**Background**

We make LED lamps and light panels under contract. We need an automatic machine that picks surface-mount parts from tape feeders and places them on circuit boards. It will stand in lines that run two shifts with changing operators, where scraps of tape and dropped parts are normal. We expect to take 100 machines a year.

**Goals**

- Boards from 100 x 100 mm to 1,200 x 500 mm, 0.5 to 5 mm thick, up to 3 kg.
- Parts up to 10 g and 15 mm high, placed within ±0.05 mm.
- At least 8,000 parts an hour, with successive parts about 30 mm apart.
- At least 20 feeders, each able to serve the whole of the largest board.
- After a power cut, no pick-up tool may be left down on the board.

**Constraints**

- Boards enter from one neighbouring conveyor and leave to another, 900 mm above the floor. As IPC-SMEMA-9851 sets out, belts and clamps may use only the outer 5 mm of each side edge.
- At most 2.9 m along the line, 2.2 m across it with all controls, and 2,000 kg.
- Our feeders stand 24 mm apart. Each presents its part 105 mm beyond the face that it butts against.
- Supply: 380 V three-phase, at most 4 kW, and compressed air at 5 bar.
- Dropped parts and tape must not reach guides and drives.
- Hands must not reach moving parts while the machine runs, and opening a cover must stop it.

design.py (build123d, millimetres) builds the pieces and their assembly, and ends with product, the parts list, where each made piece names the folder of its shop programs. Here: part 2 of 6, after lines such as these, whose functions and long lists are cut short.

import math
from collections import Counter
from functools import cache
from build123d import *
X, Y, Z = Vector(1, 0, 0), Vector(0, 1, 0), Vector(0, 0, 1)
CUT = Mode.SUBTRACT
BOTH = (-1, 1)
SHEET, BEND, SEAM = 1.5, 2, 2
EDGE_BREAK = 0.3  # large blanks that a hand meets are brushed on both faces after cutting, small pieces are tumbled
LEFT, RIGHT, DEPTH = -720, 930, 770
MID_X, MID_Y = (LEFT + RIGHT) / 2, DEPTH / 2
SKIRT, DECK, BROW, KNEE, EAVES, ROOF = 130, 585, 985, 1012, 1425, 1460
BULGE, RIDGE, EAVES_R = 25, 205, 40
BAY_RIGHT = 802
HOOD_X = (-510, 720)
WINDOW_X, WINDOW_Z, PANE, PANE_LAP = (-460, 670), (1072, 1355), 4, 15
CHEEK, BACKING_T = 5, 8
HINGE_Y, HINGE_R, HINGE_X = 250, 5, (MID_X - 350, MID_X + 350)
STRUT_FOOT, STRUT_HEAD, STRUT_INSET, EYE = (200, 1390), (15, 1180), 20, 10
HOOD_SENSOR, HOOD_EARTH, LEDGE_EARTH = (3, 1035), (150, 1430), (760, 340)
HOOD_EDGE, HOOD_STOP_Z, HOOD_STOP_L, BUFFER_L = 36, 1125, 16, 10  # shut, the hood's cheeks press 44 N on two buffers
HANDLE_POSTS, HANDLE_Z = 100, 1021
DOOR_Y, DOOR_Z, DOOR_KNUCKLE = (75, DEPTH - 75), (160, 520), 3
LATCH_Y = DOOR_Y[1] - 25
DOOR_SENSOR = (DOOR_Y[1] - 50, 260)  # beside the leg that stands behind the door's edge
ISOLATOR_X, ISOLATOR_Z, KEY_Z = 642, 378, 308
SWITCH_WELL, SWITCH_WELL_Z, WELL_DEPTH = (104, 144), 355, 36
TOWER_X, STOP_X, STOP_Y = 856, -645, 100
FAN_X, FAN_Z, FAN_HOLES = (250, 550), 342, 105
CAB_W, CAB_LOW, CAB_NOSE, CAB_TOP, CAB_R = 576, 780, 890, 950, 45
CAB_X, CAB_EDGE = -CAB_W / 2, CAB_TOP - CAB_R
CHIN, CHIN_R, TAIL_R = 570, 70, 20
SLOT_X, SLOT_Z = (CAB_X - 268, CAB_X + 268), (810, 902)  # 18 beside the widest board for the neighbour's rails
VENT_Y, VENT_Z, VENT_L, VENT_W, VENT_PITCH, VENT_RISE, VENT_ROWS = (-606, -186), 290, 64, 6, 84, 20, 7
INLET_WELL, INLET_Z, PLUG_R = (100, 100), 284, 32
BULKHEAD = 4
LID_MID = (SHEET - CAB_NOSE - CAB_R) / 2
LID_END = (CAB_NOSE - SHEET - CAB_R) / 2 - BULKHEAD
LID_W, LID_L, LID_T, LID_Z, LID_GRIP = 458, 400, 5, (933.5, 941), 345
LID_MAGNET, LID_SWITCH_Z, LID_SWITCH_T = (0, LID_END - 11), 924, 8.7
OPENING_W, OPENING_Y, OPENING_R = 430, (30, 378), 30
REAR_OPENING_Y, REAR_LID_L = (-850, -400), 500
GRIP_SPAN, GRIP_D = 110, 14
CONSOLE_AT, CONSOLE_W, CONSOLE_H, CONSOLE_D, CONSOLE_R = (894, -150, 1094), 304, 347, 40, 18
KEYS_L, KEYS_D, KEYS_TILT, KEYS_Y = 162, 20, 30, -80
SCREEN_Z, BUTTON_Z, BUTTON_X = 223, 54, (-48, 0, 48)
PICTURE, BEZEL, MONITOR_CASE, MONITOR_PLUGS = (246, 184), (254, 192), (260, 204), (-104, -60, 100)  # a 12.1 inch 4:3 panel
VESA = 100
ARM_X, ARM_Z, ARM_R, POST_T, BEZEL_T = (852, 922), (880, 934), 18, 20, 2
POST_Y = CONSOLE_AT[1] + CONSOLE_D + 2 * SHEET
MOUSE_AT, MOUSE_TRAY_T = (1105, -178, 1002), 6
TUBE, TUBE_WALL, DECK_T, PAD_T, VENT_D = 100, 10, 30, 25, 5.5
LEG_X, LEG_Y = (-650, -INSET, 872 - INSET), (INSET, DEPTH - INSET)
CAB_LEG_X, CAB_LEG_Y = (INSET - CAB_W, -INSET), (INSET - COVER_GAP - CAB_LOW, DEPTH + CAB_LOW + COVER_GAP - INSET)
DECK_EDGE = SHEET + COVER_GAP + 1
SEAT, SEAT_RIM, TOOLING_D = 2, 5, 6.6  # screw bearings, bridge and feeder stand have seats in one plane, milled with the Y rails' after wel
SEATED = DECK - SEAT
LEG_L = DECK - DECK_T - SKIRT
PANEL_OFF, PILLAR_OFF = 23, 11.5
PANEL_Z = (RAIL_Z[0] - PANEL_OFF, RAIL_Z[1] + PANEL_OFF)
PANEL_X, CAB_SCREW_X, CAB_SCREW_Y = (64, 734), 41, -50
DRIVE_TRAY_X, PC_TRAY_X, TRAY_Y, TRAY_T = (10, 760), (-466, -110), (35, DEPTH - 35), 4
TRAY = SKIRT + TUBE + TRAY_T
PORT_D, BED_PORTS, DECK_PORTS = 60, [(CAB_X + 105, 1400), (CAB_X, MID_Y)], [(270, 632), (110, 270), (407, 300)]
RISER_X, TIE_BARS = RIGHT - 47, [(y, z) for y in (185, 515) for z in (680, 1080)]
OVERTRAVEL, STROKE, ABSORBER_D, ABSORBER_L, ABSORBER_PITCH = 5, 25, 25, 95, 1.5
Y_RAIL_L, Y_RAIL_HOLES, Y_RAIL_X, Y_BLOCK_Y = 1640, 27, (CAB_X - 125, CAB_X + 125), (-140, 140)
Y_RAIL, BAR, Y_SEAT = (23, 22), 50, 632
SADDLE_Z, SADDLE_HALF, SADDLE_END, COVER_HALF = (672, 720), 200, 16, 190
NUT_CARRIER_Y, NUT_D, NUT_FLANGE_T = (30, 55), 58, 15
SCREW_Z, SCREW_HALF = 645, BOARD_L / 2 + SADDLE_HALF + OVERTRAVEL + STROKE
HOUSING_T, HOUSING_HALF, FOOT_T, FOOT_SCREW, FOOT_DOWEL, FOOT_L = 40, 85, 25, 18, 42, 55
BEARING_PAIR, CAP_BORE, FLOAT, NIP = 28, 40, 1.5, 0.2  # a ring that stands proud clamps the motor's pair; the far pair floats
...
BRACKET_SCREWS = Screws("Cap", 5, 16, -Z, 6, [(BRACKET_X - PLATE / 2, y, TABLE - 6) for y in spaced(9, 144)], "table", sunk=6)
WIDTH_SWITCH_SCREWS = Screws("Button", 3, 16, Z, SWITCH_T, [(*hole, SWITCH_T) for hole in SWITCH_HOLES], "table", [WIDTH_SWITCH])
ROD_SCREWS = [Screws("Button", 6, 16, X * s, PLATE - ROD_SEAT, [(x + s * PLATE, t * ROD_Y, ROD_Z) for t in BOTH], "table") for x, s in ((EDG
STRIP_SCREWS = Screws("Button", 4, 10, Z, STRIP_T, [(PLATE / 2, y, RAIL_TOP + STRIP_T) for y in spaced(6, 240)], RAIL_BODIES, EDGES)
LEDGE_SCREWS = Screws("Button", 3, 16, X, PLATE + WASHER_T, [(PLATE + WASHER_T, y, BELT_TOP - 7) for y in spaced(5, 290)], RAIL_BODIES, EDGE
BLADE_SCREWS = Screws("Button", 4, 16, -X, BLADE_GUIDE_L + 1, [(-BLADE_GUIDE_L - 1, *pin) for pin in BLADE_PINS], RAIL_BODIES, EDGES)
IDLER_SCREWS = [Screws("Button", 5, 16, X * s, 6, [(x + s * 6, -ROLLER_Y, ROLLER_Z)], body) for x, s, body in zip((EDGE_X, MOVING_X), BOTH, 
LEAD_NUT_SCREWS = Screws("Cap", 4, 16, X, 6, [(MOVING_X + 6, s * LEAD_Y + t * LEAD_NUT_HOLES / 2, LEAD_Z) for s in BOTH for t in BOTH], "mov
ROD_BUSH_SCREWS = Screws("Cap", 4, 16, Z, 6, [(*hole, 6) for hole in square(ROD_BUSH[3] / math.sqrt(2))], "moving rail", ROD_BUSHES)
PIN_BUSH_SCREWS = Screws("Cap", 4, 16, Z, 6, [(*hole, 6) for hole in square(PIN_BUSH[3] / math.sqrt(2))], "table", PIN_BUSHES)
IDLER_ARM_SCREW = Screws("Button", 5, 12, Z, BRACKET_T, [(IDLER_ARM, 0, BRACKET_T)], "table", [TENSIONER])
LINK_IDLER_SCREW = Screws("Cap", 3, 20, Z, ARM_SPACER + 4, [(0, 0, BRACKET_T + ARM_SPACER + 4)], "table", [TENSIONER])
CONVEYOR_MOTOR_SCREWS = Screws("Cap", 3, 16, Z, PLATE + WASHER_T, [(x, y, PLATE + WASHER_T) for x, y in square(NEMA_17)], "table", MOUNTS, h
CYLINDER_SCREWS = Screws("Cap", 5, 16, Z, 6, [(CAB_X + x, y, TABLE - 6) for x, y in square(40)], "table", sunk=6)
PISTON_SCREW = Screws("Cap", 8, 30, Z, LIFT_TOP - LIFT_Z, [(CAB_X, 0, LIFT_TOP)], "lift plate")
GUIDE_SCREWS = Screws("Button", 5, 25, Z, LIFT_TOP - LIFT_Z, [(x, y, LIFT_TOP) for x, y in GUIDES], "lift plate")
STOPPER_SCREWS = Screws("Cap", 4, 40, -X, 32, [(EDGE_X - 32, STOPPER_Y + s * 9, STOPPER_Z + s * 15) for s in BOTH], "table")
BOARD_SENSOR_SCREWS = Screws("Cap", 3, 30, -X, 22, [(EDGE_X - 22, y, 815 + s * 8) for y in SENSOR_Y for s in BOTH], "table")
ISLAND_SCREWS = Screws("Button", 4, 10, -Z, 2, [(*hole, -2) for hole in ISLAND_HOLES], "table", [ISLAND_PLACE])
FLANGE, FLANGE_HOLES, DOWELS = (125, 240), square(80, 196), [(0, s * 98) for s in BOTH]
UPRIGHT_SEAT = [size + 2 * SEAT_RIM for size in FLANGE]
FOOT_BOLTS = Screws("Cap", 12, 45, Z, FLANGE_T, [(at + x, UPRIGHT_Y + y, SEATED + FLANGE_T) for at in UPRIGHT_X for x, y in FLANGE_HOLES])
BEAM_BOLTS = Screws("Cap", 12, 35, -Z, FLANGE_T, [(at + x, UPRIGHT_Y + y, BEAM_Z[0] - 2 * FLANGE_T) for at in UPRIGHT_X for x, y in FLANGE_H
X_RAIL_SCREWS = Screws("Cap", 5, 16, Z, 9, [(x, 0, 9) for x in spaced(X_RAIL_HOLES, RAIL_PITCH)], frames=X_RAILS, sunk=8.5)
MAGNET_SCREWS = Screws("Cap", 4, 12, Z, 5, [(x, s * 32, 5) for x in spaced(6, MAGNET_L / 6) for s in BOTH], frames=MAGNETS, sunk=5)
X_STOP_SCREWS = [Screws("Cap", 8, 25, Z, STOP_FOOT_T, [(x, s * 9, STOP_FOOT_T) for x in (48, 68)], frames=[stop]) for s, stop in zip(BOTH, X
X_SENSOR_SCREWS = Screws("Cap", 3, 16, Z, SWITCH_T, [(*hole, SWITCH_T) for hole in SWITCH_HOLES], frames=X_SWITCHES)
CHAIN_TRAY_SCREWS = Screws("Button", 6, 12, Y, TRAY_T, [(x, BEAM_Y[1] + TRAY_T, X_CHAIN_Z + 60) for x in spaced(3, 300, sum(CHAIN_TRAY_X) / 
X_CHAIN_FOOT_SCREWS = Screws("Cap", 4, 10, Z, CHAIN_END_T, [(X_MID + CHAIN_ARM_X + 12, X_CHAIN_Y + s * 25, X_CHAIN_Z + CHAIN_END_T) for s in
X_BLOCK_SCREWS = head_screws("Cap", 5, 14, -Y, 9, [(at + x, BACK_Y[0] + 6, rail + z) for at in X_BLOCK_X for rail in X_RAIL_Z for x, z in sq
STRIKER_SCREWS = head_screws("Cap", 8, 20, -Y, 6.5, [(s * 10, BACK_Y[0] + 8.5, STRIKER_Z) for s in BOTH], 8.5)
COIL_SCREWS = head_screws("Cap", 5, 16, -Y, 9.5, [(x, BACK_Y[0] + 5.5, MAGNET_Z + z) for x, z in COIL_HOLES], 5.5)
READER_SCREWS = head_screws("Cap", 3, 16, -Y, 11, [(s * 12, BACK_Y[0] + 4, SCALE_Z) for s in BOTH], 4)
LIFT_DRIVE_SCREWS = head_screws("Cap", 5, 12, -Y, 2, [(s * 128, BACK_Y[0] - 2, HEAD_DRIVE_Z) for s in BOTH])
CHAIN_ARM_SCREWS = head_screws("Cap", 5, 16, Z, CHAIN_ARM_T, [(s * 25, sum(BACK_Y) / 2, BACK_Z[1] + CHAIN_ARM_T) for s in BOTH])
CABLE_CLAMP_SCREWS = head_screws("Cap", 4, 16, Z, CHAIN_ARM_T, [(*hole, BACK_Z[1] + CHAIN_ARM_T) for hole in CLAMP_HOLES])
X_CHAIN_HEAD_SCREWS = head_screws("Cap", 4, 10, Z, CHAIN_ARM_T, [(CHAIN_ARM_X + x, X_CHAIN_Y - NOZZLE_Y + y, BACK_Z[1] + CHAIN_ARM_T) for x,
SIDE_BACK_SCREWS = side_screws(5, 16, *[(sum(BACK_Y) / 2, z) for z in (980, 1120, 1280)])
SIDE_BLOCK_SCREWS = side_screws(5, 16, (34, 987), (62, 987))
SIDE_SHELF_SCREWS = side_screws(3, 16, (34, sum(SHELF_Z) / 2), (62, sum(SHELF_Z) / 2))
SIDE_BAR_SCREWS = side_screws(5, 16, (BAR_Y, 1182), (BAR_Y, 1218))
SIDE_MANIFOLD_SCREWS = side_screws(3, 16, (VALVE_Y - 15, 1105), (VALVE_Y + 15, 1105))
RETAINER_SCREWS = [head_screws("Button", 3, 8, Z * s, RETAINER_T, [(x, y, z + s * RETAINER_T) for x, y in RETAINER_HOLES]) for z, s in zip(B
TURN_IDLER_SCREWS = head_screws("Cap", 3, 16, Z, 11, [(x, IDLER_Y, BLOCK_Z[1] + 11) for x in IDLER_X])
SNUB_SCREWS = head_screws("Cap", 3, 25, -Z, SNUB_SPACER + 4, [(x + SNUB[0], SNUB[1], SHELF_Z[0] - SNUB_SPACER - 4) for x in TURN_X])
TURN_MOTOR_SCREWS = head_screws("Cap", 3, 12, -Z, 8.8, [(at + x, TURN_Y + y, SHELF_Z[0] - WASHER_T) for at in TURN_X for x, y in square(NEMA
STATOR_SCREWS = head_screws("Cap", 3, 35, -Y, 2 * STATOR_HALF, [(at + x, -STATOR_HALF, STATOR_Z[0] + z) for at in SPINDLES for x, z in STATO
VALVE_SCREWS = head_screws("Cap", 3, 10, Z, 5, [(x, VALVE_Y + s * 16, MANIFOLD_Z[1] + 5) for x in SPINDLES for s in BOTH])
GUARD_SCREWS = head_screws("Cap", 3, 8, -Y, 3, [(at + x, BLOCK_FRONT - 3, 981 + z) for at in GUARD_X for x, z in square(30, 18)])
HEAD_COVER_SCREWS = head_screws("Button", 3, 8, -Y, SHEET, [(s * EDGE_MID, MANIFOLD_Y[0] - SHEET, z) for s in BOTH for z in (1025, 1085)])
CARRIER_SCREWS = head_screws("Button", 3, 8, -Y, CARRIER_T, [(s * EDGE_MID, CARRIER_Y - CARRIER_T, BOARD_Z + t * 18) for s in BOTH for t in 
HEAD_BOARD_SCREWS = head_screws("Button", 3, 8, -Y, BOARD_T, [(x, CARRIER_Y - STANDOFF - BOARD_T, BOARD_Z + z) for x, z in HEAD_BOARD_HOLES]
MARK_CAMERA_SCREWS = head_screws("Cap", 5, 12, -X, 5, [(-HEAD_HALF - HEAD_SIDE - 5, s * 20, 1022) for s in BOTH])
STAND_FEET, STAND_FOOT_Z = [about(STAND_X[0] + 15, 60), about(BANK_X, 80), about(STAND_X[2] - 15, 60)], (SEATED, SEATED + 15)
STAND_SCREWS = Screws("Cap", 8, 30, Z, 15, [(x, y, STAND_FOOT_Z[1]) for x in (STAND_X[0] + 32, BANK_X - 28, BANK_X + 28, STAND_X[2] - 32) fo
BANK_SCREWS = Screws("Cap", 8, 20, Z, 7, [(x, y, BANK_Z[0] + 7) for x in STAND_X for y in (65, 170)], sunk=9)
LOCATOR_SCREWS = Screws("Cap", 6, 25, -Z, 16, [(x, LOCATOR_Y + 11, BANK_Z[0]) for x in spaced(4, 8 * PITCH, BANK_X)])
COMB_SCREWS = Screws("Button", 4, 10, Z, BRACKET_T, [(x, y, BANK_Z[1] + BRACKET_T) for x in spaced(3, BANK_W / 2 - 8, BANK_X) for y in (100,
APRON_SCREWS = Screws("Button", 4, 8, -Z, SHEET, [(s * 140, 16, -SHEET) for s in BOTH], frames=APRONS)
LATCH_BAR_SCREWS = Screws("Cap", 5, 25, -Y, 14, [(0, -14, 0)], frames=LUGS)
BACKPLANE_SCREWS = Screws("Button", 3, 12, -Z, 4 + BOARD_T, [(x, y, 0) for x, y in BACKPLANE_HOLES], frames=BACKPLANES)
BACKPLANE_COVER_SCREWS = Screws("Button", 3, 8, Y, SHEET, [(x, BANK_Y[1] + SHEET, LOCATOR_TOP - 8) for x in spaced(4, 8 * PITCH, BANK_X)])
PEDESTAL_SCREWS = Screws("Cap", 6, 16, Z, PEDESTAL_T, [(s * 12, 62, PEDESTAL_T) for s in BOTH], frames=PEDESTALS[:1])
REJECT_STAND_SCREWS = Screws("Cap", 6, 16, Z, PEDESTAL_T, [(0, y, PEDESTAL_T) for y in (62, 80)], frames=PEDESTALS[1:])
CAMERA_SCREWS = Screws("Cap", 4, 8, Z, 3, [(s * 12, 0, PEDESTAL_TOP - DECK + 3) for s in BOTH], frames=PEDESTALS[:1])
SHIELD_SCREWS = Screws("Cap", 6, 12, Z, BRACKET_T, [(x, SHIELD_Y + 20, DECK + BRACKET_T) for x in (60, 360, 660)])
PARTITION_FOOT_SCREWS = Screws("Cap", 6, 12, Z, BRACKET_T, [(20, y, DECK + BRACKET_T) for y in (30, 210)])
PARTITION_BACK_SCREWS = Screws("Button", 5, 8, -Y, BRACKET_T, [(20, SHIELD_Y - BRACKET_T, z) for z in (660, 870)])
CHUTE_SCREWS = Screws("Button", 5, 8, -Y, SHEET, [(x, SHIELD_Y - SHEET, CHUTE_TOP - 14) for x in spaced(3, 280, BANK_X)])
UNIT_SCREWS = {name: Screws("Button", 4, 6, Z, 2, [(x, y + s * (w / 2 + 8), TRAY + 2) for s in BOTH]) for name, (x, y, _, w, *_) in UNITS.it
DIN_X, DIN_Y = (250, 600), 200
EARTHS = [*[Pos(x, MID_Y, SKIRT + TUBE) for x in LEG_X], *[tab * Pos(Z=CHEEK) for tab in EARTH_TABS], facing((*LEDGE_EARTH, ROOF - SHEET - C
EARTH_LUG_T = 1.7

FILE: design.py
EARTH_SCREWS = Screws("Button", 4, 6, Z, EARTH_LUG_T, [(0, 0, EARTH_LUG_T)], ["frame"] * 3 + ["right door", "left door", "frame", "frame", "hood"], EARTHS)
DIN_SCREWS = Screws("Button", 4, 6, Z, 1, [(x, DIN_Y, TRAY + 1) for x in (DIN_X[0] + 10, DIN_X[1] - 10)])
TRAY_SCREWS = [Screws("Button", 5, 10, Z, TRAY_T, [(x, y, TRAY) for x in (span[0] + 30, span[1] - 50) for y in LEG_Y]) for span in (DRIVE_TRAY_X, PC_TRAY_X)]


# ---- Body: pillars, roof and panels

# The outer face from the ridge forward and down to the brow, as (y, z)
PROFILE = [(RIDGE, ROOF), (-BULGE, EAVES, EAVES_R - SHEET), (-BULGE, KNEE), (0, BROW)]
PILLAR_PATH = [(MID_Y - 0.25, ROOF), *PROFILE, (0, SKIRT)]
HOOD_PATH = [(HINGE_Y - SEAM, ROOF), *PROFILE, (20, BROW)]
ROOF_SLOPE = math.atan2(ROOF - EAVES, RIDGE + BULGE)
STOP_Z = EAVES + (STOP_Y + BULGE) * math.tan(ROOF_SLOPE)
STOP_BUTTONS = [Pos(STOP_X, MID_Y + s * (MID_Y - STOP_Y), STOP_Z) * Rot(X=-s * math.degrees(ROOF_SLOPE)) for s in BOTH]
LENGTHWISE, CROSSWISE = Plane.YZ.offset(CAB_X), Plane.XZ.offset(-MID_Y)
CONSOLE_PORT = (790, 1180)


def mirrored(part, plane):
    with BuildPart() as p:
        add(part.solid())
        mirror(about=plane, mode=Mode.REPLACE)
    return own(p.part)


def make_side_wall(edge=EDGE_BREAK):
    front = skins(PILLAR_PATH, SHEET)[0][1:]
    with BuildPart() as p:
        slab(outline(*front, *[(DEPTH - c[0], *c[1:]) for c in front[::-1]]), X, (RIGHT - SHEET, RIGHT))
        slab(pane(DOOR_Y, DOOR_Z, 2), X, (RIGHT - SHEET, RIGHT), CUT)
        break_edges(p, edge)
    return own(p.part)


def right_strap(console, edge):
    with BuildPart() as p:
        slab(folded(*PILLAR_PATH), X, (HOOD_X[1] + SEAM, RIGHT - SHEET))
        block((HOOD_X[1], BAY_RIGHT + 1), (-5, 5), (0, BROW - 10), CUT)  # feeder bay
        break_edges(p, edge)
        bores(20.5, Z, (ROOF - 5, ROOF), (TOWER_X, MID_Y))
        clear(PILLAR_SCREWS[0])
        if console:
            clear(ARM_SCREWS)
            bores(25, Y, (-BULGE, 0), CONSOLE_PORT)
    return own(p.part)


def make_front_right_strap(edge=EDGE_BREAK):
    return right_strap(True, edge)


def make_rear_right_strap(edge=EDGE_BREAK):
    return mirrored(right_strap(False, edge), CROSSWISE)


def make_front_left_strap(edge=EDGE_BREAK):
    with BuildPart() as p:
        slab(folded(*PILLAR_PATH), X, (LEFT + SHEET, HOOD_X[0] - SEAM))
        block((-CAB_W - 1, 0), (-5, 5), (0, CAB_TOP + 2), CUT)  # the table's path
        break_edges(p, edge)
        with Locations(STOP_BUTTONS[0]):
            Cylinder(11.25, 10, mode=CUT)
        clear(PILLAR_SCREWS[1])
    return own(p.part)


def make_rear_left_strap(edge=EDGE_BREAK):
    return mirrored(make_front_left_strap(edge), CROSSWISE)


def cheek(holes, *inner_edge):
    """A rib that follows the inside of the profile; holes: thread and place."""
    inside = skins(HOOD_PATH, SHEET)[1]
    with BuildPart() as p:
        slab(outline(*inside, *inner_edge), X, (0, CHEEK))
        for d, centre in holes:
            bores(d, X, (0, CHEEK), centre)
    return own(p.part)


def make_pillar_cheek():
    return cheek([(5, STRUT_FOOT), (12, HOOD_SENSOR)], (72, 1030, 10), (72, 1374, 8), (HINGE_Y - SEAM, 1374, 10))


def make_hood_cheek():
    return cheek([(5, STRUT_HEAD), (4, HOOD_EARTH)], (HOOD_EDGE, 1100, 20), (HOOD_EDGE, 1385, 30), (HINGE_Y - SEAM, 1435))


def make_hood_stop():
    """Reaches from a pillar's cheek behind the hood's"""
    with BuildPart() as p:
        block(about(0, HOOD_STOP_L), about(0, 30), (-CHEEK, 0))
        bores(4, Z, (-CHEEK, 0))
    return p.part


def make_buffer():
    with BuildPart() as p:
        turned((0, -10), (2, -10), (2, 0), (7.5, 0), (7.5, BUFFER_L, 1), (0, BUFFER_L))
    return p.part


def make_roof_ledge():
    """Ties a pillar's two straps and carries the roof"""
    with BuildPart() as p:
        slab(pane((HOOD_X[1] - 30, RIGHT - 8), about(MID_Y, 200), 5), Z, (ROOF - SHEET - CHEEK, ROOF - SHEET))
        bores(20.5, Z, (ROOF - 10, ROOF), (TOWER_X, MID_Y))
        bores(4, Z, (ROOF - 10, ROOF), LEDGE_EARTH)
        tap(ROOF_SCREWS, through=CHEEK)
    return own(p.part)


def make_roof(edge=EDGE_BREAK):
    with BuildPart() as p:
        slab(pane(HOOD_X, (HINGE_Y + SEAM, DEPTH - HINGE_Y - SEAM)), Z, (ROOF - SHEET, ROOF))
        break_edges(p, edge)
        clear(ROOF_SCREWS, HINGE_ROOF_SCREWS)
    return own(p.part)


def make_hinge_bar():
    """Stiffens the edges of roof and hood and takes the screws of hinges and lamp"""
    with BuildPart() as p:
        block(about(0, 1140), about(0, 25), (0, CHEEK))
        bores(5, Z, (0, CHEEK), *[(seat.position.X - MID_X, 0) for seat in HINGE_ROOF_SCREWS.seats])
        bores(4, Z, (0, CHEEK), *LAMP_HOLES)
    return p.part


def make_cover_bar():
    """Lies under the seam between roof and rear cover"""
    with BuildPart() as p:
        block(about(MID_X, 1140), about(HINGE_Y, 60), (ROOF - SHEET - CHEEK, ROOF - SHEET))
        tap(REAR_TOP_SCREWS, through=CHEEK)
    return own(p.part)


def make_weld_tab():
    """A screw's or an earth lead's seat on thin sheet, or a door's stop"""
    with BuildPart() as p:
        block(about(0, 44), about(0, 30), (0, CHEEK))
        bores(4, Z, (0, CHEEK))
    return p.part


def make_sensor_tab():
    """Reaches from a side wall behind the door and holds its sensor; it is milled back there, as steel before the sensor's face would keep it on"""
    with BuildPart() as p:
        block((-16, DOOR_Y[1] + 20 - DOOR_SENSOR[0]), about(0, 30), (0, BACKING_T))
        block((-16, DOOR_Y[1] - DOOR_SENSOR[0]), about(0, 30), (0, SEAM), CUT)
        bores(12, Z, (0, BACKING_T))
    return p.part


def hood_skin(edge, *patterns):
    with BuildPart() as p:
        slab(folded(*HOOD_PATH), X, HOOD_X)
        slab(pane(WINDOW_X, WINDOW_Z, 6), Y, (-BULGE, 0), CUT)
        break_edges(p, edge)
        clear(HANDLE_SCREWS, *patterns)
    return own(p.part)


def make_hood(edge=EDGE_BREAK):
    return hood_skin(edge, HINGE_HOOD_SCREWS)


def make_rear_cover(edge=EDGE_BREAK):
    """Screwed on, over the X chain."""
    return hood_skin(edge, REAR_TOP_SCREWS, REAR_FACE_SCREWS)


def make_hood_window():
    with BuildPart() as p:
        slab(panes(WINDOW_X[1] - WINDOW_X[0] + 2 * PANE_LAP, WINDOW_Z[1] - WINDOW_Z[0] + 2 * PANE_LAP, 10), Z, (0, PANE))
    return p.part


def make_hood_handle():
    with BuildPart() as p:
        slab(pane((-27, 5), (22, 30), 2), X, about(0, 320))
        slab(panes(26, 10, 1, *[(s * HANDLE_POSTS, 0) for s in BOTH]), Z, (0, 25))
        bores(5, Z, (0, 12), *[(s * HANDLE_POSTS, 0) for s in BOTH])
    return p.part


def hinge_leaf(length, radius, t, width, holes, pin):
    """A leaf about the x axis: the one with the pin has the outer knuckles and lies toward +y."""
    side, inner = 1 if pin else -1, length / 2
    with BuildPart() as p:
        block(about(0, length), (0, side * width), (-radius, t - radius))
        rods(2 * radius, X, about(0, length))
        for span in [about(0, inner + 0.4)] if pin else [(s * inner / 2, s * length) for s in BOTH]:
            block(span, about(0, 2 * radius + 0.6), about(0, 2 * radius), CUT)
        if pin:
            rods(radius, X, about(0, length))
        else:
            bores(radius + 0.1, X, about(0, length))
        if holes:
            bores(5.5, Z, (-radius, t - radius), *[(x, side * y) for x, y in holes])
    return p.part


def make_hinge_pin_leaf():
    return hinge_leaf(80, HINGE_R, 3, 27, [(-25, 17), (25, 17)], True)


def make_hinge_leaf():
    return hinge_leaf(80, HINGE_R, 3, 27, [(-25, 17), (25, 17)], False)


def gas_spring_eye():
    rods(17, X, about(0, EYE - 0.4))
    bores(8.05, X, about(0, EYE))


def make_gas_spring_tube():
    with BuildPart() as p:
        turned((0, 6), (4, 6), (4, 14), (9, 18), (9, 205), (4.05, 205), (4.05, 30), (0, 30))
        gas_spring_eye()
    return p.part


def make_gas_spring_rod():
    with BuildPart() as p:
        rods(8, Z, (6, 190))
        gas_spring_eye()
    return p.part


def stepped_bush(collar, journal, length, step, bore):
    with BuildPart() as p:
        turned((bore / 2, 0), (collar / 2, 0), (collar / 2, length - step), (journal / 2, length - step), (journal / 2, length - 0.3), (journal / 2 - 0.3, length), (bore / 2, length))
    return p.part


def make_hood_pivot():
    return stepped_bush(14, 7.95, HOOD_PIVOT, EYE, 5.5)


def make_pillar_pivot():
    return stepped_bush(14, 7.95, PILLAR_PIVOT, EYE, 5.5)


def make_door(edge=EDGE_BREAK):
    low, high = DOOR_Z[0] + SEAM, DOOR_Z[1] - SEAM
    with BuildPart() as p:
        slab(folded((RIGHT - 14, low), (RIGHT, low), (RIGHT, high), (RIGHT - 14, high)), Y, (DOOR_Y[0] + 2 * DOOR_KNUCKLE + 1, DOOR_Y[1] - SEAM))
        break_edges(p, edge)
        bores(16.5, X, (RIGHT - SHEET, RIGHT), (LATCH_Y, sum(DOOR_Z) / 2))
    return own(p.part)


def make_door_hinge_pin_leaf():
    return hinge_leaf(330, DOOR_KNUCKLE, SHEET, 22, [], True)


def make_door_hinge_leaf():
    return hinge_leaf(330, DOOR_KNUCKLE, SHEET, 22, [], False)


def make_latch_housing():
    """Quarter-turn latch for a square key, as mains lies behind the doors"""
    with BuildPart() as p:
        turned((4.05, -12), (8, -12), (8, 0), (10, 0), (10, 1.5), (8.5, 3), (6.05, 3), (6.05, -6), (4.05, -6))
    return p.part


def make_latch_spindle():
    with BuildPart() as p:
        turned((0, -12.5), (4, -12.5), (4, -6), (6, -6), (6, -3), (0, -3))
        block(about(0, 5.5), about(0, 5.5), (-15, 2))
        bores(4, Z, (-15, -6))
    return p.part


def make_latch_cam():
    with BuildPart() as p:
        slab(outline((-7, -15.5), (19, -15.5), (25, -4.5), (36, -4.5), (36, -SHEET), (23, -SHEET), (17, -12.5), (-7, -12.5)), Y, about(0, 14))
        block(about(0, 5.55), about(0, 5.55), (-15.5, -12.5), CUT)
    return p.part


def make_front_panel(edge=EDGE_BREAK):
    with BuildPart() as p:
        slab(pane((1, BAY_RIGHT), (SKIRT, DECK), 1), Y, (0, SHEET))
        slab(panes(*SWITCH_WELL, 2, (ISOLATOR_X, SWITCH_WELL_Z)), Y, (0, SHEET), CUT)
        break_edges(p, edge)
        clear(FRONT_PANEL_SCREWS)
    return own(p.part)


def make_rear_panel(edge=EDGE_BREAK):
    """Closes the bay from behind and carries the fans"""
    with BuildPart() as p:
        slab(pane((1, BAY_RIGHT), (SKIRT, BROW - 12), 1), Y, (DEPTH - SHEET, DEPTH))
        slab(panes(90, VENT_W, 3, *[(x, z) for x in FAN_X for z in spaced(9, 11, FAN_Z)]), Y, (DEPTH - SHEET, DEPTH), CUT)
        break_edges(p, edge)
        clear(REAR_PANEL_SCREWS, FAN_SCREWS)
    return own(p.part)


def open_box(w, h, depth):
    """Four sides folded up from a floor on z = 0; w and h are inside."""
    for size, across, axis in ((w, h, Y), (h, w, X)):
        out = size / 2 + SHEET
        slab(folded((-out, depth), (-out, 0), (out, 0), (out, depth)), axis, about(0, across - 2 * BEND - 1))


def make_switch_well():
    with BuildPart() as p:
        open_box(*SWITCH_WELL, WELL_DEPTH)
        bores(12.5, Z, (0, SHEET), (0, ISOLATOR_Z - SWITCH_WELL_Z))
        bores(4.5, Z, (0, SHEET), *[(x, ISOLATOR_Z - SWITCH_WELL_Z + y) for x, y in ISOLATOR_HOLES])
        bores(16.5, Z, (0, SHEET), (0, KEY_Z - SWITCH_WELL_Z))
    return p.part


def make_inlet_well():
    with BuildPart() as p:
        open_box(*INLET_WELL, WELL_DEPTH)
        bores(20.5, Z, (0, SHEET))
    return p.part


# ---- Cabinets

@cache
def cabinet_side(radius, vented, edge):
    nose, chin, fold = SHEET - CAB_NOSE, CHIN + SHEET, SHEET + BEND
    vents = [(y, VENT_Z + row * VENT_RISE) for field in VENT_Y for row in range(VENT_ROWS) for y in spaced(3 - row % 2, VENT_PITCH, field)]
    with BuildPart() as p:
        slab(outline((0, SKIRT), (0, CAB_EDGE - fold), (nose, CAB_EDGE - fold), (nose, chin, radius - SHEET), (SHEET - CAB_LOW, chin), (SHEET - CAB_LOW, SKIRT)), X, (-SHEET, 0))
        slab(folded((0, CAB_EDGE - 10), (0, CAB_EDGE), (-24, CAB_EDGE)), Y, (nose, 0))  # carries the rim
        if vented:
            slab(panes(VENT_L, VENT_W, 3, *vents), X, (-SHEET, 0), CUT)
        break_edges(p, edge)
        clear(CAB_SIDE_SCREWS[0], RIM_SCREWS)
    return own(p.part)


def make_right_cabinet_side(edge=EDGE_BREAK):
    return cabinet_side(CHIN_R, True, edge)


def make_left_cabinet_side(edge=EDGE_BREAK):
    return mirrored(make_right_cabinet_side(edge), LENGTHWISE)


def make_right_tail_side(edge=EDGE_BREAK):
    return cabinet_side(TAIL_R, False, edge)


def make_left_tail_side(edge=EDGE_BREAK):
    return mirrored(make_right_tail_side(edge), LENGTHWISE)


def make_cabinet_end(edge=EDGE_BREAK):
    with BuildPart() as p:
        slab(pane((-CAB_W, 0), (SKIRT, CHIN + SHEET)), Y, (-CAB_LOW, SHEET - CAB_LOW))
        slab(panes(*INLET_WELL, 2, (CAB_X, INLET_Z)), Y, (-CAB_LOW, SHEET - CAB_LOW), CUT)
        break_edges(p, edge)
        clear(CAB_END_SCREWS)
    return own(p.part)


def cabinet_face(radius, edge):
    with BuildPart() as p:
        slab(folded((-CAB_NOSE, CAB_TOP), (-CAB_NOSE, CHIN, radius - SHEET), (-CAB_LOW, CHIN)), X, (-CAB_W, 0))
        slab(outline((-CAB_W, 0), (0, 0), (0, CAB_TOP, CAB_R), (-CAB_W, CAB_TOP, CAB_R)), Y, (-CAB_NOSE, 0), Mode.INTERSECT)
        slab(pane(SLOT_X, SLOT_Z, 18), Y, (-CAB_NOSE, SHEET - CAB_NOSE), CUT)
        break_edges(p, edge)
        clear(NOSE_SCREWS)
    return own(p.part)


def make_cabinet_nose(edge=EDGE_BREAK):
    return cabinet_face(CHIN_R, edge)


def make_cabinet_tail(edge=EDGE_BREAK):
    return cabinet_face(TAIL_R, edge)


def cabinet_arch(span):
    inside = CAB_R - SHEET
    slab(folded((0, CAB_EDGE - 1), (0, CAB_TOP, inside), (-CAB_W, CAB_TOP, inside), (-CAB_W, CAB_EDGE - 1)), Y, span)


def top_opening(span):
    slab(pane(about(CAB_X, OPENING_W), span, OPENING_R), Z, (CAB_TOP - SHEET, CAB_TOP), CUT)


def make_cabinet_rim(edge=EDGE_BREAK):
    with BuildPart() as p:
        cabinet_arch((SHEET - CAB_NOSE, -CAB_R))
        slab(folded((0, CAB_EDGE - 1), (0, CAB_TOP, CAB_R - SHEET), (-2 * CAB_R, CAB_TOP)), X, (CAB_R - CAB_W, -CAB_R))
        split(bisect_by=Plane.XY.offset(CAB_EDGE))
        for side in BOTH:
            top_opening([LID_MID + side * y for y in OPENING_Y])
        break_edges(p, edge)
    return own(p.part)


def make_right_rim_corner():
    with BuildPart() as p:
        with Locations((-CAB_R, -CAB_R, CAB_EDGE)):
            Sphere(CAB_R, 0, 90, 90, align=None)
        tap(CORNER_SCREWS)
    return own(p.part)


def make_left_rim_corner():
    return mirrored(make_right_rim_corner(), LENGTHWISE)


def make_rear_top(edge=EDGE_BREAK):
    with BuildPart() as p:
        cabinet_arch((SHEET - CAB_NOSE, 0))
        split(bisect_by=Plane.XY.offset(CAB_EDGE))
        top_opening(REAR_OPENING_Y)
        break_edges(p, edge)
    return own(p.part)


def make_bulkhead():
    """Closes each end of a cabinet's top, carries the lids' tracks in two notches and stands on the sides by two feet"""
    face, half, inside = SHEET - CAB_NOSE, CAB_W / 2 - SHEET, CAB_R - SHEET
    with BuildPart() as p:
        slab(outline((CAB_X - half, 890), (CAB_X + half, 890), (CAB_X + half, CAB_TOP - SHEET, inside), (CAB_X - half, CAB_TOP - SHEET, inside)), Y, (face, face + BULKHEAD))
        split(bisect_by=Plane.XY.offset(CAB_EDGE + 10))
        for s in BOTH:
            slab(folded((face, CAB_EDGE + 12), (face, CAB_EDGE), (face + 28, CAB_EDGE), t=BULKHEAD), X, (CAB_X + s * 258, CAB_X + s * 282))
        slab(panes(12.4, 20, 0, *[(CAB_X + s * (TRACK_X + 6), TRACK_Z + 10) for s in BOTH]), Y, (face, face + BULKHEAD), CUT)
        bores(4.5, Y, (face, face + BULKHEAD), *[(seat.position.X, seat.position.Z) for seat in CORNER_SCREWS.seats])
        tap(NOSE_SCREWS, RIM_SCREWS, LID_SWITCH_SCREWS, through=BULKHEAD)
    return own(p.part)


TRACK_SECTION = [(0, 0), (12, 0), (12, 16.5), (0, 16.5), (0, 15), (8, 15), (8, 9), (0, 9), (0, 7.5), (8, 7.5), (8, 1.5), (0, 1.5)]
TRACK_L, TRACK_X, TRACK_Z = 2 * (LID_END + BULKHEAD) - 0.5, LID_W / 2 - 7, LID_Z[0] - 1.5


def make_lid_track():
    """Extruded double channel"""
    with BuildPart() as p:
        slab(outline(*TRACK_SECTION), X, about(0, TRACK_L))
    return p.part


def sliding_lid(length):
    with BuildPart() as p:
        slab(pane(about(0, LID_W), (LID_END - length, LID_END), 4), Z, (0, LID_T))
        bores(10.1, Z, (0, LID_T), LID_MAGNET)
        clear(GRIP_SCREWS)
    return own(p.part)


def make_lid():
    return sliding_lid(LID_L)


def make_rear_window():
    return sliding_lid(REAR_LID_L)


def make_lid_handle():
    with BuildPart() as p:
        with BuildLine(Plane.XZ) as bow:
            FilletPolyline((-GRIP_SPAN / 2, 0), (-GRIP_SPAN / 2, 31), (GRIP_SPAN / 2, 31), (GRIP_SPAN / 2, 0), radius=12)
        with BuildSketch(Pos(-GRIP_SPAN / 2, 0)):
            Circle(GRIP_D / 2)
        sweep(path=bow.line)
        bores(4, Z, (0, 13), *[(s * GRIP_SPAN / 2, 0) for s in BOTH])
    return p.part

# ---- Console, from the middle of the crease between screen and keyboard

def console_sheet(depth):
    """Face or back of the case: one bend, four round corners. depth: of its front behind the screen's and the keyboard's face."""
    behind, under = depth
    tilt = math.radians(KEYS_TILT)
    end = (KEYS * Pos(0, -KEYS_L, -under)).position
    slab(folded((behind, CONSOLE_H), (behind, (behind * math.sin(tilt) - under) / math.cos(tilt)), (end.Y, end.Z)), X, about(0, CONSOLE_W))


def round_console_corners(part):
    fillet([edge for edge in part.edges().filter_by(GeomType.LINE) if abs(edge.length - SHEET) < 0.01], CONSOLE_R)


def console_band(length):
    half, inside = CONSOLE_W / 2, CONSOLE_R - SHEET
    return folded((half, 0.5), (half, length, inside), (-half, length, inside), (-half, 0.5))


def make_console_face(edge=EDGE_BREAK):
    with BuildPart() as p:
        console_sheet((0, 0))
        round_console_corners(p)
        slab(panes(BEZEL[0] + 1, BEZEL[1] + 1, 3, (0, SCREEN_Z)), Y, (0, SHEET), CUT)
        extrude(KEYS * panes(247, 107, 1, (0, KEYS_Y)), -SHEET, mode=CUT)
        break_edges(p, edge)
        bores(16.5, Y, (0, SHEET), *[(x, BUTTON_Z) for x in BUTTON_X])
    return p.part


def make_console_back(edge=EDGE_BREAK):
    behind = CONSOLE_D + SHEET
    with BuildPart() as p:
        console_sheet((behind, KEYS_D + SHEET))
        round_console_corners(p)
        break_edges(p, edge)
        bores(4.5, Y, (behind, behind + SHEET), *[(x, SCREEN_Z + z) for x, z in square(VESA)])  # VESA 100
        bores(25, Y, (behind, behind + SHEET), (CONSOLE_PORT[0] - CONSOLE_AT[0], CONSOLE_PORT[1] - CONSOLE_AT[2]))
        with Locations(*[KEYS * seat for seat in KEYBOARD_SCREWS.seats]):
            Cylinder(2.25, 4 * SHEET, mode=CUT)
    return p.part


def make_screen_band():
    with BuildPart() as p:
        slab(console_band(CONSOLE_H), Y, (SHEET, SHEET + CONSOLE_D))
    return p.part


def make_keyboard_band():
    with BuildPart() as p:
        extrude(KEYS * Pos(0, 20, -SHEET) * Rot(Z=180) * console_band(KEYS_L + 20), KEYS_D, dir=-KEYS.z_axis.direction)
        split(bisect_by=Plane.XY.offset(-2), keep=Keep.BOTTOM)
    return p.part


def make_console_arm():
    with BuildPart() as p:
        slab(outline((0, ARM_Z[0]), (0, ARM_Z[1]), (POST_Y - 18, ARM_Z[1], ARM_R), (POST_Y - 18, ARM_Z[0], ARM_R)), X, ARM_X)
        clear(POST_SCREWS)
        tap(ARM_SCREWS)
    return own(p.part)


def make_arm_backing():
    """Spreads the console's weight over the pillar"""
    with BuildPart() as p:
        slab(pane((BAY_RIGHT + 10, RIGHT - SHEET), (700, BROW - 12), 3), Y, (SHEET, SHEET + BACKING_T))
        clear(ARM_SCREWS)
    return own(p.part)


def make_console_post(edge=EDGE_BREAK):
    (a, b), (c, d), (low, high) = about(ARM_MID, 60), about(CONSOLE_AT[0], 124), about(CONSOLE_AT[2] + SCREEN_Z, 124)
    with BuildPart() as p:
        slab(outline((a, ARM_Z[1]), (b, ARM_Z[1]), (b, low, 8), (d, low, 8), (d, high, 8), (c, high, 8), (c, low, 8), (a, low, 8)), Y, (POST_Y, POST_Y + POST_T))
        break_edges(p, edge, POST_T)
        clear(VESA_SCREWS)
        tap(POST_SCREWS)
        tap(MOUSE_TRAY_SCREWS, through=POST_T)
    return own(p.part)


def make_mouse_tray(edge=EDGE_BREAK):
    tab, back, under = about(ARM_MID, 60), POST_Y - 18, MOUSE_AT[2] - MOUSE_TRAY_T
    with BuildPart() as p:
        slab(outline((tab[0], back), (tab[0], -255, 10), (1195, -255, 10), (1195, back, 10)), Z, (under, MOUSE_AT[2]))
        slab(folded((back, under), (POST_Y, under, 9), (POST_Y, under + 42), t=MOUSE_TRAY_T), X, tab)
        break_edges(p, edge, MOUSE_TRAY_T)
        clear(MOUSE_TRAY_SCREWS)
    return own(p.part)


def make_mouse():
    with BuildPart() as p:
        slab(panes(64, 108, 28), Z, (0, 36))
        fillet(p.edges().group_by(Axis.Z)[-1], 24)
        rods(20, X, about(0, 7), (26, 29))
    return p.part


def make_monitor():
    """Goes in from behind, with its bezel through the console's face."""
    back = -SHEET - CONSOLE_D
    with BuildPart() as p:
        slab(panes(*BEZEL, 3), Z, (-SHEET, 2))
        slab(panes(*MONITOR_CASE, 2), Z, (back, -SHEET))
        slab(panes(14, 2 * PLUG, 0, *[(x, -MONITOR_CASE[1] / 2) for x in MONITOR_PLUGS]), Z, (-27, -10))
        slab(panes(*PICTURE, 0), Z, (1, 2), CUT)
        bores(4, Z, (back, -32), *square(VESA))
    return p.part


def make_screen():
    with BuildPart() as p:
        slab(panes(*PICTURE, 0), Z, (1, 2))
    return p.part


def make_keyboard():
    with BuildPart() as p:
        slab(panes(258, 118, 4), Z, (0, 2))
        slab(panes(246, 106, 2), Z, (-SHEET - KEYS_D, 0))
        slab(panes(13, 13, 0, *[(x, y) for x in spaced(14, 17) for y in spaced(5, 18, -6) if y > -40 or abs(x) > 50]), Z, (2, 3.5))
        slab(panes(98, 13, 0, (0, -42)), Z, (2, 3.5))
        bores(4, Z, (-SHEET - KEYS_D, -12), *KEYBOARD_HOLES)
    return p.part


def button_plate(w, h, t):
    with BuildPart() as p:
        slab(panes(w, h, 4, (0, -2)), Z, (0, t))
        bores(16.5, Z, (0, t), *[(x, 0) for x in BUTTON_X])
    return p.part


def make_button_bezel():
    return button_plate(190, 78, BEZEL_T)


def make_button_plate():
    return button_plate(170, 60, SHEET)


def make_push_button():
    with BuildPart() as p:
        turned((0, -28), (6.5, -28), (6.5, -16), (8, -16), (8, 0), (11.5, 0), (11.5, 2), (10, 4), (8, 4), (8, 6, 1), (0, 6))
    return p.part


def make_grommet():
    with BuildPart() as p:
        turned((9.5, -2), (15, -2), (15, 0), (12.5, 0), (12.5, SHEET), (15, SHEET), (15, SHEET + 2), (9.5, SHEET + 2))
    return p.part


# ---- Fittings on the outside

def make_tower_base():
    with BuildPart() as p:
        turned((6, -20), (10, -20), (10, 0), (19, 0), (19, 12), (9, 20), (9, 108), (22.5, 114), (22.5, 143), (0, 143), (0, 100), (6, 100))
    return p.part


def make_tower_lamp():
    with BuildPart() as p:
        rods(45, Z, (0, 53))
        chamfer(p.edges().filter_by(GeomType.CIRCLE), 1)
    return p.part


def make_tower_cap():
    with BuildPart() as p:
        turned((0, 0), (22.5, 0), (22.5, 16, 4), (0, 16))
    return p.part


def make_stop_button():
    with BuildPart() as p:
        turned((0, -40), (9.5, -40), (9.5, -14), (11, -14), (11, 0), (14.5, 0), (14.5, 8), (11, 10), (11, 16), (19, 22), (19, 32, 5), (0, 32))
    return p.part


def make_isolator_plate():
    with BuildPart() as p:
        slab(panes(68, 68, 4), Z, (0, 4))
        bores(4.5, Z, (0, 4), *ISOLATOR_HOLES)
        bores(8, Z, (0, 4))
    return p.part


def make_isolator_knob():
    with BuildPart() as p:
        turned((0, -SHEET), (4, -SHEET), (4, 4), (28, 4), (26, 16), (0, 16))
        slab(panes(50, 14, 5), Z, (16, 32))
    return p.part


def make_isolator_switch():
    with BuildPart() as p:
        slab(panes(64, 64, 3), Z, (-SHEET - 14, -SHEET))
        slab(panes(46, 56, 2), Z, (-60, -12))
        bores(4, Z, (-SHEET - 12, -SHEET), *ISOLATOR_HOLES)
    return p.part


def make_bulkhead_fitting():
    """Cable gland or air coupling, M20 x 1.5."""
    with BuildPart() as p:
        turned((0, -14), (10, -14), (10, 0), (11, 0), (11, 24, 4), (0, 24))
        slab(hexagon(24), Z, (0, 7))
        bores(12, Z, (-14, 24))
    return p.part


def make_mains_plug():
    """IEC 60309, 16 A, five poles"""
    with BuildPart() as p:
        turned((0, 0), (13, 0), (17, 25), (27, 45), (PLUG_R, 85), (PLUG_R, 100), (28, 100), (28, 137), (25, 137), (25, 100), (0, 100))
        rods(5, Z, (100, 134), *PolarLocations(13, 5).local_locations)
    return p.part


def make_levelling_foot():
    with BuildPart() as p:
        turned((0, 0), (50, 0), (50, 14, 5), (27, 36), (21, 50), (21, 62), (12, 62), (12, 170), (0, 170))
        slab(hexagon(41), Z, (52, 82))
    return p.part


def make_foot_pad(edge=EDGE_BREAK):
    with BuildPart() as p:
        slab(panes(140, TUBE, 3), Z, (0, PAD_T))
        break_edges(p, edge, PAD_T)
        bores(24, Z, (0, PAD_T))
    return p.part


def make_long_foot_pad(edge=EDGE_BREAK):
    with BuildPart() as p:
        slab(panes(260, TUBE, 3), Z, (0, PAD_T))
        break_edges(p, edge, PAD_T)
        bores(24, Z, (0, PAD_T))
    return p.part


# ---- Welded base

def frame_tube(length, face_holes=(), top_holes=()):
    """Square tube along x, tapped in its -y face for covers, and through top and bottom for trays and earth leads."""
    half = TUBE / 2
    with BuildPart() as p:
        slab(panes(TUBE, TUBE, 2 * TUBE_WALL), X, about(0, length))
        slab(panes(TUBE - 2 * TUBE_WALL, TUBE - 2 * TUBE_WALL, TUBE_WALL), X, about(0, length), CUT)
        bores(VENT_D, Y, (half - TUBE_WALL, half))
        if face_holes:
            bores(5, Y, (-half, TUBE_WALL - half), *face_holes)
        for d, x in top_holes:
            bores(d, Z, about(0, TUBE), (x, 0))
    return p.part


def frame_rail(legs, cover_screws=(), top_holes=()):
    middle = sum(legs) / 2
    return frame_tube(legs[1] - legs[0] - TUBE, [(x - middle, s * PANEL_OFF) for x in cover_screws for s in BOTH], [(d, x - middle) for d, x in top_holes])


def tray_holes(tray):
    return [(5, seat.position.X) for seat in tray.seats[::2]]


def make_leg():
    return frame_tube(LEG_L, [(z - sum(PANEL_Z) / 2, PILLAR_OFF) for z in PANEL_Z])


def make_bay_rail():
    return frame_rail(LEG_X[1:], PANEL_X, tray_holes(TRAY_SCREWS[0]))


def make_tunnel_rail():
    return frame_rail(LEG_X[:2], (), tray_holes(TRAY_SCREWS[1]))


def make_side_rail():
    return frame_rail(LEG_Y, (), [(4, MID_Y)])


def make_cabinet_rail():
    return frame_rail((CAB_LEG_Y[0], LEG_Y[0]), [CAB_SCREW_Y])


def make_end_rail():
    return frame_rail(CAB_LEG_X, [CAB_X + s * CAB_SCREW_X for s in BOTH])


DECK_Z = (DECK - DECK_T, DECK)
# These holes hold the welded base down while its seats are milled
BED_TOOLING = [(CAB_X + s * 170, y) for s in BOTH for y in spaced(4, 620, MID_Y)]
RIGHT_TOOLING, LEFT_TOOLING = [(x, y) for x in (200, 620) for y in (130, 560)], [(LEG_X[0] + 62, y) for y in (130, 260, 390)]


def make_bed():
    """Part of the welded base; the seats of the screw's bearings and motor are milled with those of the rails."""
    seat_x = about(CAB_X, 2 * (HOUSING_HALF + FOOT_L + SEAT_RIM))
    with BuildPart() as p:
        slab(pane((DECK_EDGE - CAB_W, -DECK_EDGE), (DECK_EDGE - CAB_LOW, DEPTH + CAB_LOW - DECK_EDGE), 5), Z, DECK_Z)
        for near, far in ((DEPTH - HOUSING_Y[1], DEPTH - HOUSING_Y[0]), (HOUSING_Y[0], Y_MOTOR_FACE)):
            slab(pane(seat_x, (near - SEAT_RIM, far + SEAT_RIM), SEAT_RIM), Z, (SEATED, DECK), CUT)
        bores(PORT_D, Z, DECK_Z, *BED_PORTS)
        bores(10, Z, DECK_Z, *BED_DOWELS)
        bores(TOOLING_D, Z, DECK_Z, *BED_TOOLING)
        tap(HOUSING_SCREWS, through=DECK_T - SEAT, placed=True)
        tap(Y_BRACKET_SCREWS, COUPLING_GUARD_SCREWS, ANCHOR_SCREWS, Y_CHAIN_FOOT_SCREWS, Y_SWITCH_SCREWS, placed=True)
    return own(p.part)


def deck(piece, span, upright, tooling, edge):
    slab(pane(span, (DECK_EDGE, DEPTH - DECK_EDGE), 5), Z, DECK_Z)
    break_edges(piece, edge, DECK_T)
    slab(panes(*UPRIGHT_SEAT, SEAT_RIM, (upright, UPRIGHT_Y)), Z, (SEATED, DECK), CUT)
    bores(10, Z, DECK_Z, *[(upright + x, UPRIGHT_Y + y) for x, y in DOWELS])
    bores(TOOLING_D, Z, DECK_Z, *tooling)
    tap(FOOT_BOLTS, through=DECK_T - SEAT)


def make_right_deck(edge=EDGE_BREAK):
    with BuildPart() as p:
        deck(p, (0, LEG_X[2] + TUBE / 2), UPRIGHT_X[1], RIGHT_TOOLING, edge)
        for left, right in STAND_FEET:
            slab(pane((left - SEAT_RIM, right + SEAT_RIM), (STAND_Y[0] - SEAT_RIM, STAND_Y[1] + SEAT_RIM), SEAT_RIM), Z, (SEATED, DECK), CUT)
        bores(PORT_D, Z, DECK_Z, *DECK_PORTS)
        tap(STAND_SCREWS, PEDESTAL_SCREWS, REJECT_STAND_SCREWS, SHIELD_SCREWS, PARTITION_FOOT_SCREWS, placed=True)
    return own(p.part)


def make_left_deck(edge=EDGE_BREAK):
    with BuildPart() as p:
        deck(p, (LEFT + 8, -CAB_W), UPRIGHT_X[0], LEFT_TOOLING, edge)
        block((LEFT, -CAB_W), about(UPRIGHT_Y, UPRIGHT_SEAT[1]), (SEATED, DECK), CUT)  # here the seat runs right across
    return own(p.part)


def make_port_liner():
    r = PORT_D / 2
    with BuildPart() as p:
        turned((r - 2, -DECK_T - 2), (r + 2, -DECK_T - 2), (r + 2, -DECK_T), (r, -DECK_T), (r, 0), (r + 4, 0), (r + 4, 2), (r - 2, 2))
    return p.part


def make_tie_bar():
    """The rising cables are tied to it."""
    with BuildPart() as p:
        slab(folded((0, 20), (0, 0), (RIGHT - SHEET - RISER_X - 4, 0)), X, about(0, 90))
        bores(5.5, Z, (0, SHEET), *[(x, 33) for x in spaced(5, 17)])
    return p.part


# ---- Profile rails and their blocks

def profile_rail(length, w, h, screws):
    half = w / 2
    flank = [(half, 0), (half, h * 0.25), (half - 3, h * 0.4), (half - 3, h * 0.55), (half, h * 0.7), (half, h - 2), (half - 2, h)]
    with BuildPart() as p:
        slab(outline(*flank, *[(-y, z) for y, z in flank[::-1]]), X, about(0, length))
        clear(screws)
    return p.part


def rail_block(length, w, h, rail_w, rail_h, d, depth, holes):
    half = rail_w / 2 + 0.03
    flank = [(half, 0), (half, rail_h * 0.3), (half - 2.5, rail_h * 0.42), (half - 2.5, rail_h * 0.575), (half, rail_h * 0.7), (half, rail_h + 0.03)]
    with BuildPart() as p:
        slab(pane(about(0, w), (5, h), 1.5), X, about(0, length - 26))
        slab(pane(about(0, w - 2), (5, h - 1), 3), X, about(0, length))  # end caps and wipers
        slab(outline(*flank, *[(-y, z) for y, z in flank[::-1]]), X, about(0, length), CUT)
        bores(d, Z, (h - depth, h), *holes)
    return p.part


def make_y_rail():
    return profile_rail(Y_RAIL_L, *Y_RAIL, Y_RAIL_SCREWS)


def make_y_block():
    return rail_block(84, 48, 40, *Y_RAIL, 6, 8, square(35))


def make_x_rail():
    return profile_rail(X_RAIL_L, 20, 17.5, X_RAIL_SCREWS)


def make_x_block():
    return rail_block(77.5, 44, 30, 20, 17.5, 5, 6, square(36, 32))


def make_shock_absorber():
    with BuildPart() as p:
        turned((0, -ABSORBER_L), (ABSORBER_D / 2, -ABSORBER_L), (ABSORBER_D / 2, 0), (4, 0), (4, STROKE, 1), (0, STROKE))
    return p.part


def drag_chain(width, height, radius, lower, upper, pitch):
    """Bent about the y axis, both runs toward +x; radius is the outer one."""
    middle, links = radius - height / 2, round(math.pi * (radius - height / 2) / pitch)
    pins = [Rot(Y=-180 * k / links) * Pos(Z=middle) for k in range(links + 1)]
    pins += [Pos(k * pitch, 0, z) for run, z in ((upper, middle), (lower, -middle)) for k in range(1, int((run - 6) / pitch) + 1)]
    with BuildSketch() as band:
        Circle(radius)
        Circle(radius - height, mode=CUT)
        split(bisect_by=Plane.YZ, keep=Keep.BOTTOM)
        add(pane((0, upper), (radius - height, radius)))
        add(pane((0, lower), (-radius, height - radius)))
    with BuildPart() as p:
        for s in BOTH:
            slab(band.sketch, Y, about(s * (width / 2 - 2), 4))
        with Locations(*[pin * Pos(Z=s * (height / 2 - 2)) for pin in pins for s in BOTH]):
            Box(10, width - 8, 3)  # cross bars
        with Locations(*[pin * Pos(Y=s * width / 2) * Rot(X=90) for pin in pins for s in BOTH]):
            Cylinder(height / 5, 2, mode=CUT)
        block((lower - 4, lower + 24), about(0, width), (-radius, CHAIN_END_T - radius))
        bores(4.5, Z, (-radius, CHAIN_END_T - radius), *[(lower + 12, s * (width / 2 - 5)) for s in BOTH])
    return p.part


def chain_end(width, height, holes):
    """The moving end's bracket, which straddles the last link."""
    with BuildPart() as p:
        slab(outline((-20, 0), (20, 0), (20, -height - CHAIN_END_T, 10), (-20, -height - CHAIN_END_T, 10)), Y, about(0, width + 6))
        block(about(0, 40), about(0, width + 0.06), (-height - CHAIN_END_T, -CHAIN_END_T), CUT)
        bores(4, Z, (-CHAIN_END_T, 0), *holes)
    return p.part


X_CHAIN_R, Y_CHAIN_R = (BACK_Z[1] - CHAIN_END_T - X_CHAIN_Z) / 2, (SADDLE_Z[1] - CHAIN_END_T - DECK) / 2


def make_x_chain():
    return drag_chain(*X_CHAIN, X_CHAIN_R, X_MID + CHAIN_ARM_X - X_CHAIN_BEND, HEAD_X + CHAIN_ARM_X - X_CHAIN_BEND, 50)


def make_x_chain_end():
    return chain_end(*X_CHAIN, X_END_HOLES)


def make_y_chain():
    return drag_chain(*Y_CHAIN, Y_CHAIN_R, Y_CHAIN_BEND - Y_CHAIN_END - MID_Y, Y_CHAIN_BEND - Y_CHAIN_END, 30)


def make_y_chain_end():
    return chain_end(*Y_CHAIN, Y_END_HOLES)


# ---- Table axis

def make_rail_bar():
    with BuildPart() as p:
        block(about(0, Y_RAIL_L), about(0, BAR), (DECK - Y_SEAT, DECK + BAR - Y_SEAT))
        block(about(0, Y_RAIL_L), (-Y_RAIL[0] / 2, BAR), (0, BAR), CUT)  # seat and shoulder for a size 25 rail
        tap(Y_RAIL_SCREWS)
    return p.part


def make_saddle_side():
    with BuildPart() as p:
        block(about(0, 50), about(0, 2 * (SADDLE_HALF - SADDLE_END)), (0, SADDLE_H))
        bores(20, X, about(0, 50), (SADDLE_PORT_Y, UNDER_TABLE - SADDLE_Z[0]))
        clear(Y_BLOCK_SCREWS, NUT_CARRIER_SCREWS[0])
        tap(TABLE_SCREWS, *SADDLE_END_SCREWS)
    return p.part


def about_screw(*half):
    """An outline that is symmetric about the ball screw."""
    return outline(*[(CAB_X + c[0], *c[1:]) for c in half], *[(CAB_X - c[0], *c[1:]) for c in half[::-1]])


def make_saddle_end():
    face, low = (SADDLE_HALF - SADDLE_END, SADDLE_HALF), DECK + SWITCH_T + 3
    half = [(20, 666, 12), (20, low), (96, low), (96, 662, 7), (154, 662, 7), (154, low), (COVER_HALF, low), (COVER_HALF, SADDLE_Z[1] - 1)]
    with BuildPart() as p:
        slab(about_screw(*half), Y, face)
        clear(SADDLE_END_SCREWS[1], COVER_SADDLE_SCREWS[1], placed=True)
    return own(p.part)


def make_nut_carrier():
    reach, thick = Y_RAIL_X[1] - CAB_X - 25, NUT_CARRIER_Y[1] - NUT_CARRIER_Y[0]
    with BuildPart() as p:
        slab(about_screw((50, SCREW_Z - 40, 6), (50, SADDLE_Z[0] + 2, 9), (reach, SADDLE_Z[0] + 2), (reach, SADDLE_Z[1] - 1)), Y, NUT_CARRIER_Y)
        seat(NUT_D, thick, facing((CAB_X, NUT_CARRIER_Y[1], SCREW_Z), Y))
        tap(BALL_NUT_SCREWS, *NUT_CARRIER_SCREWS, placed=True)
    return own(p.part)


def screw_pedestal(span, dowels):
    toe, foot = HOUSING_HALF + FOOT_L, (SEATED, SEATED + FOOT_T)
    slab(about_screw((toe, foot[0]), (toe, foot[1]), (HOUSING_HALF, foot[1], 9), (HOUSING_HALF, SCREW_Z + 44, 6)), Y, span)
    bores(10, Z, foot, *dowels)


Y_ABSORBER = facing((CAB_X + 60, HOUSING_Y[0], SCREW_Z), -Y)


def make_bearing_block():
    with BuildPart() as p:
        screw_pedestal(HOUSING_Y, HOUSING_DOWELS)
        bores(CAP_BORE, Y, HOUSING_Y, (CAB_X, SCREW_Z))
        seat(47, BEARING_PAIR + 2 * FLOAT, facing((CAB_X, HOUSING_Y[1], SCREW_Z), Y))  # a pair of 7204 bearings
        bores(ABSORBER_D, Y, HOUSING_Y, (Y_ABSORBER.position.X, SCREW_Z))
        clear(HOUSING_SCREWS)
        tap(CAP_SCREWS)
    return own(p.part)
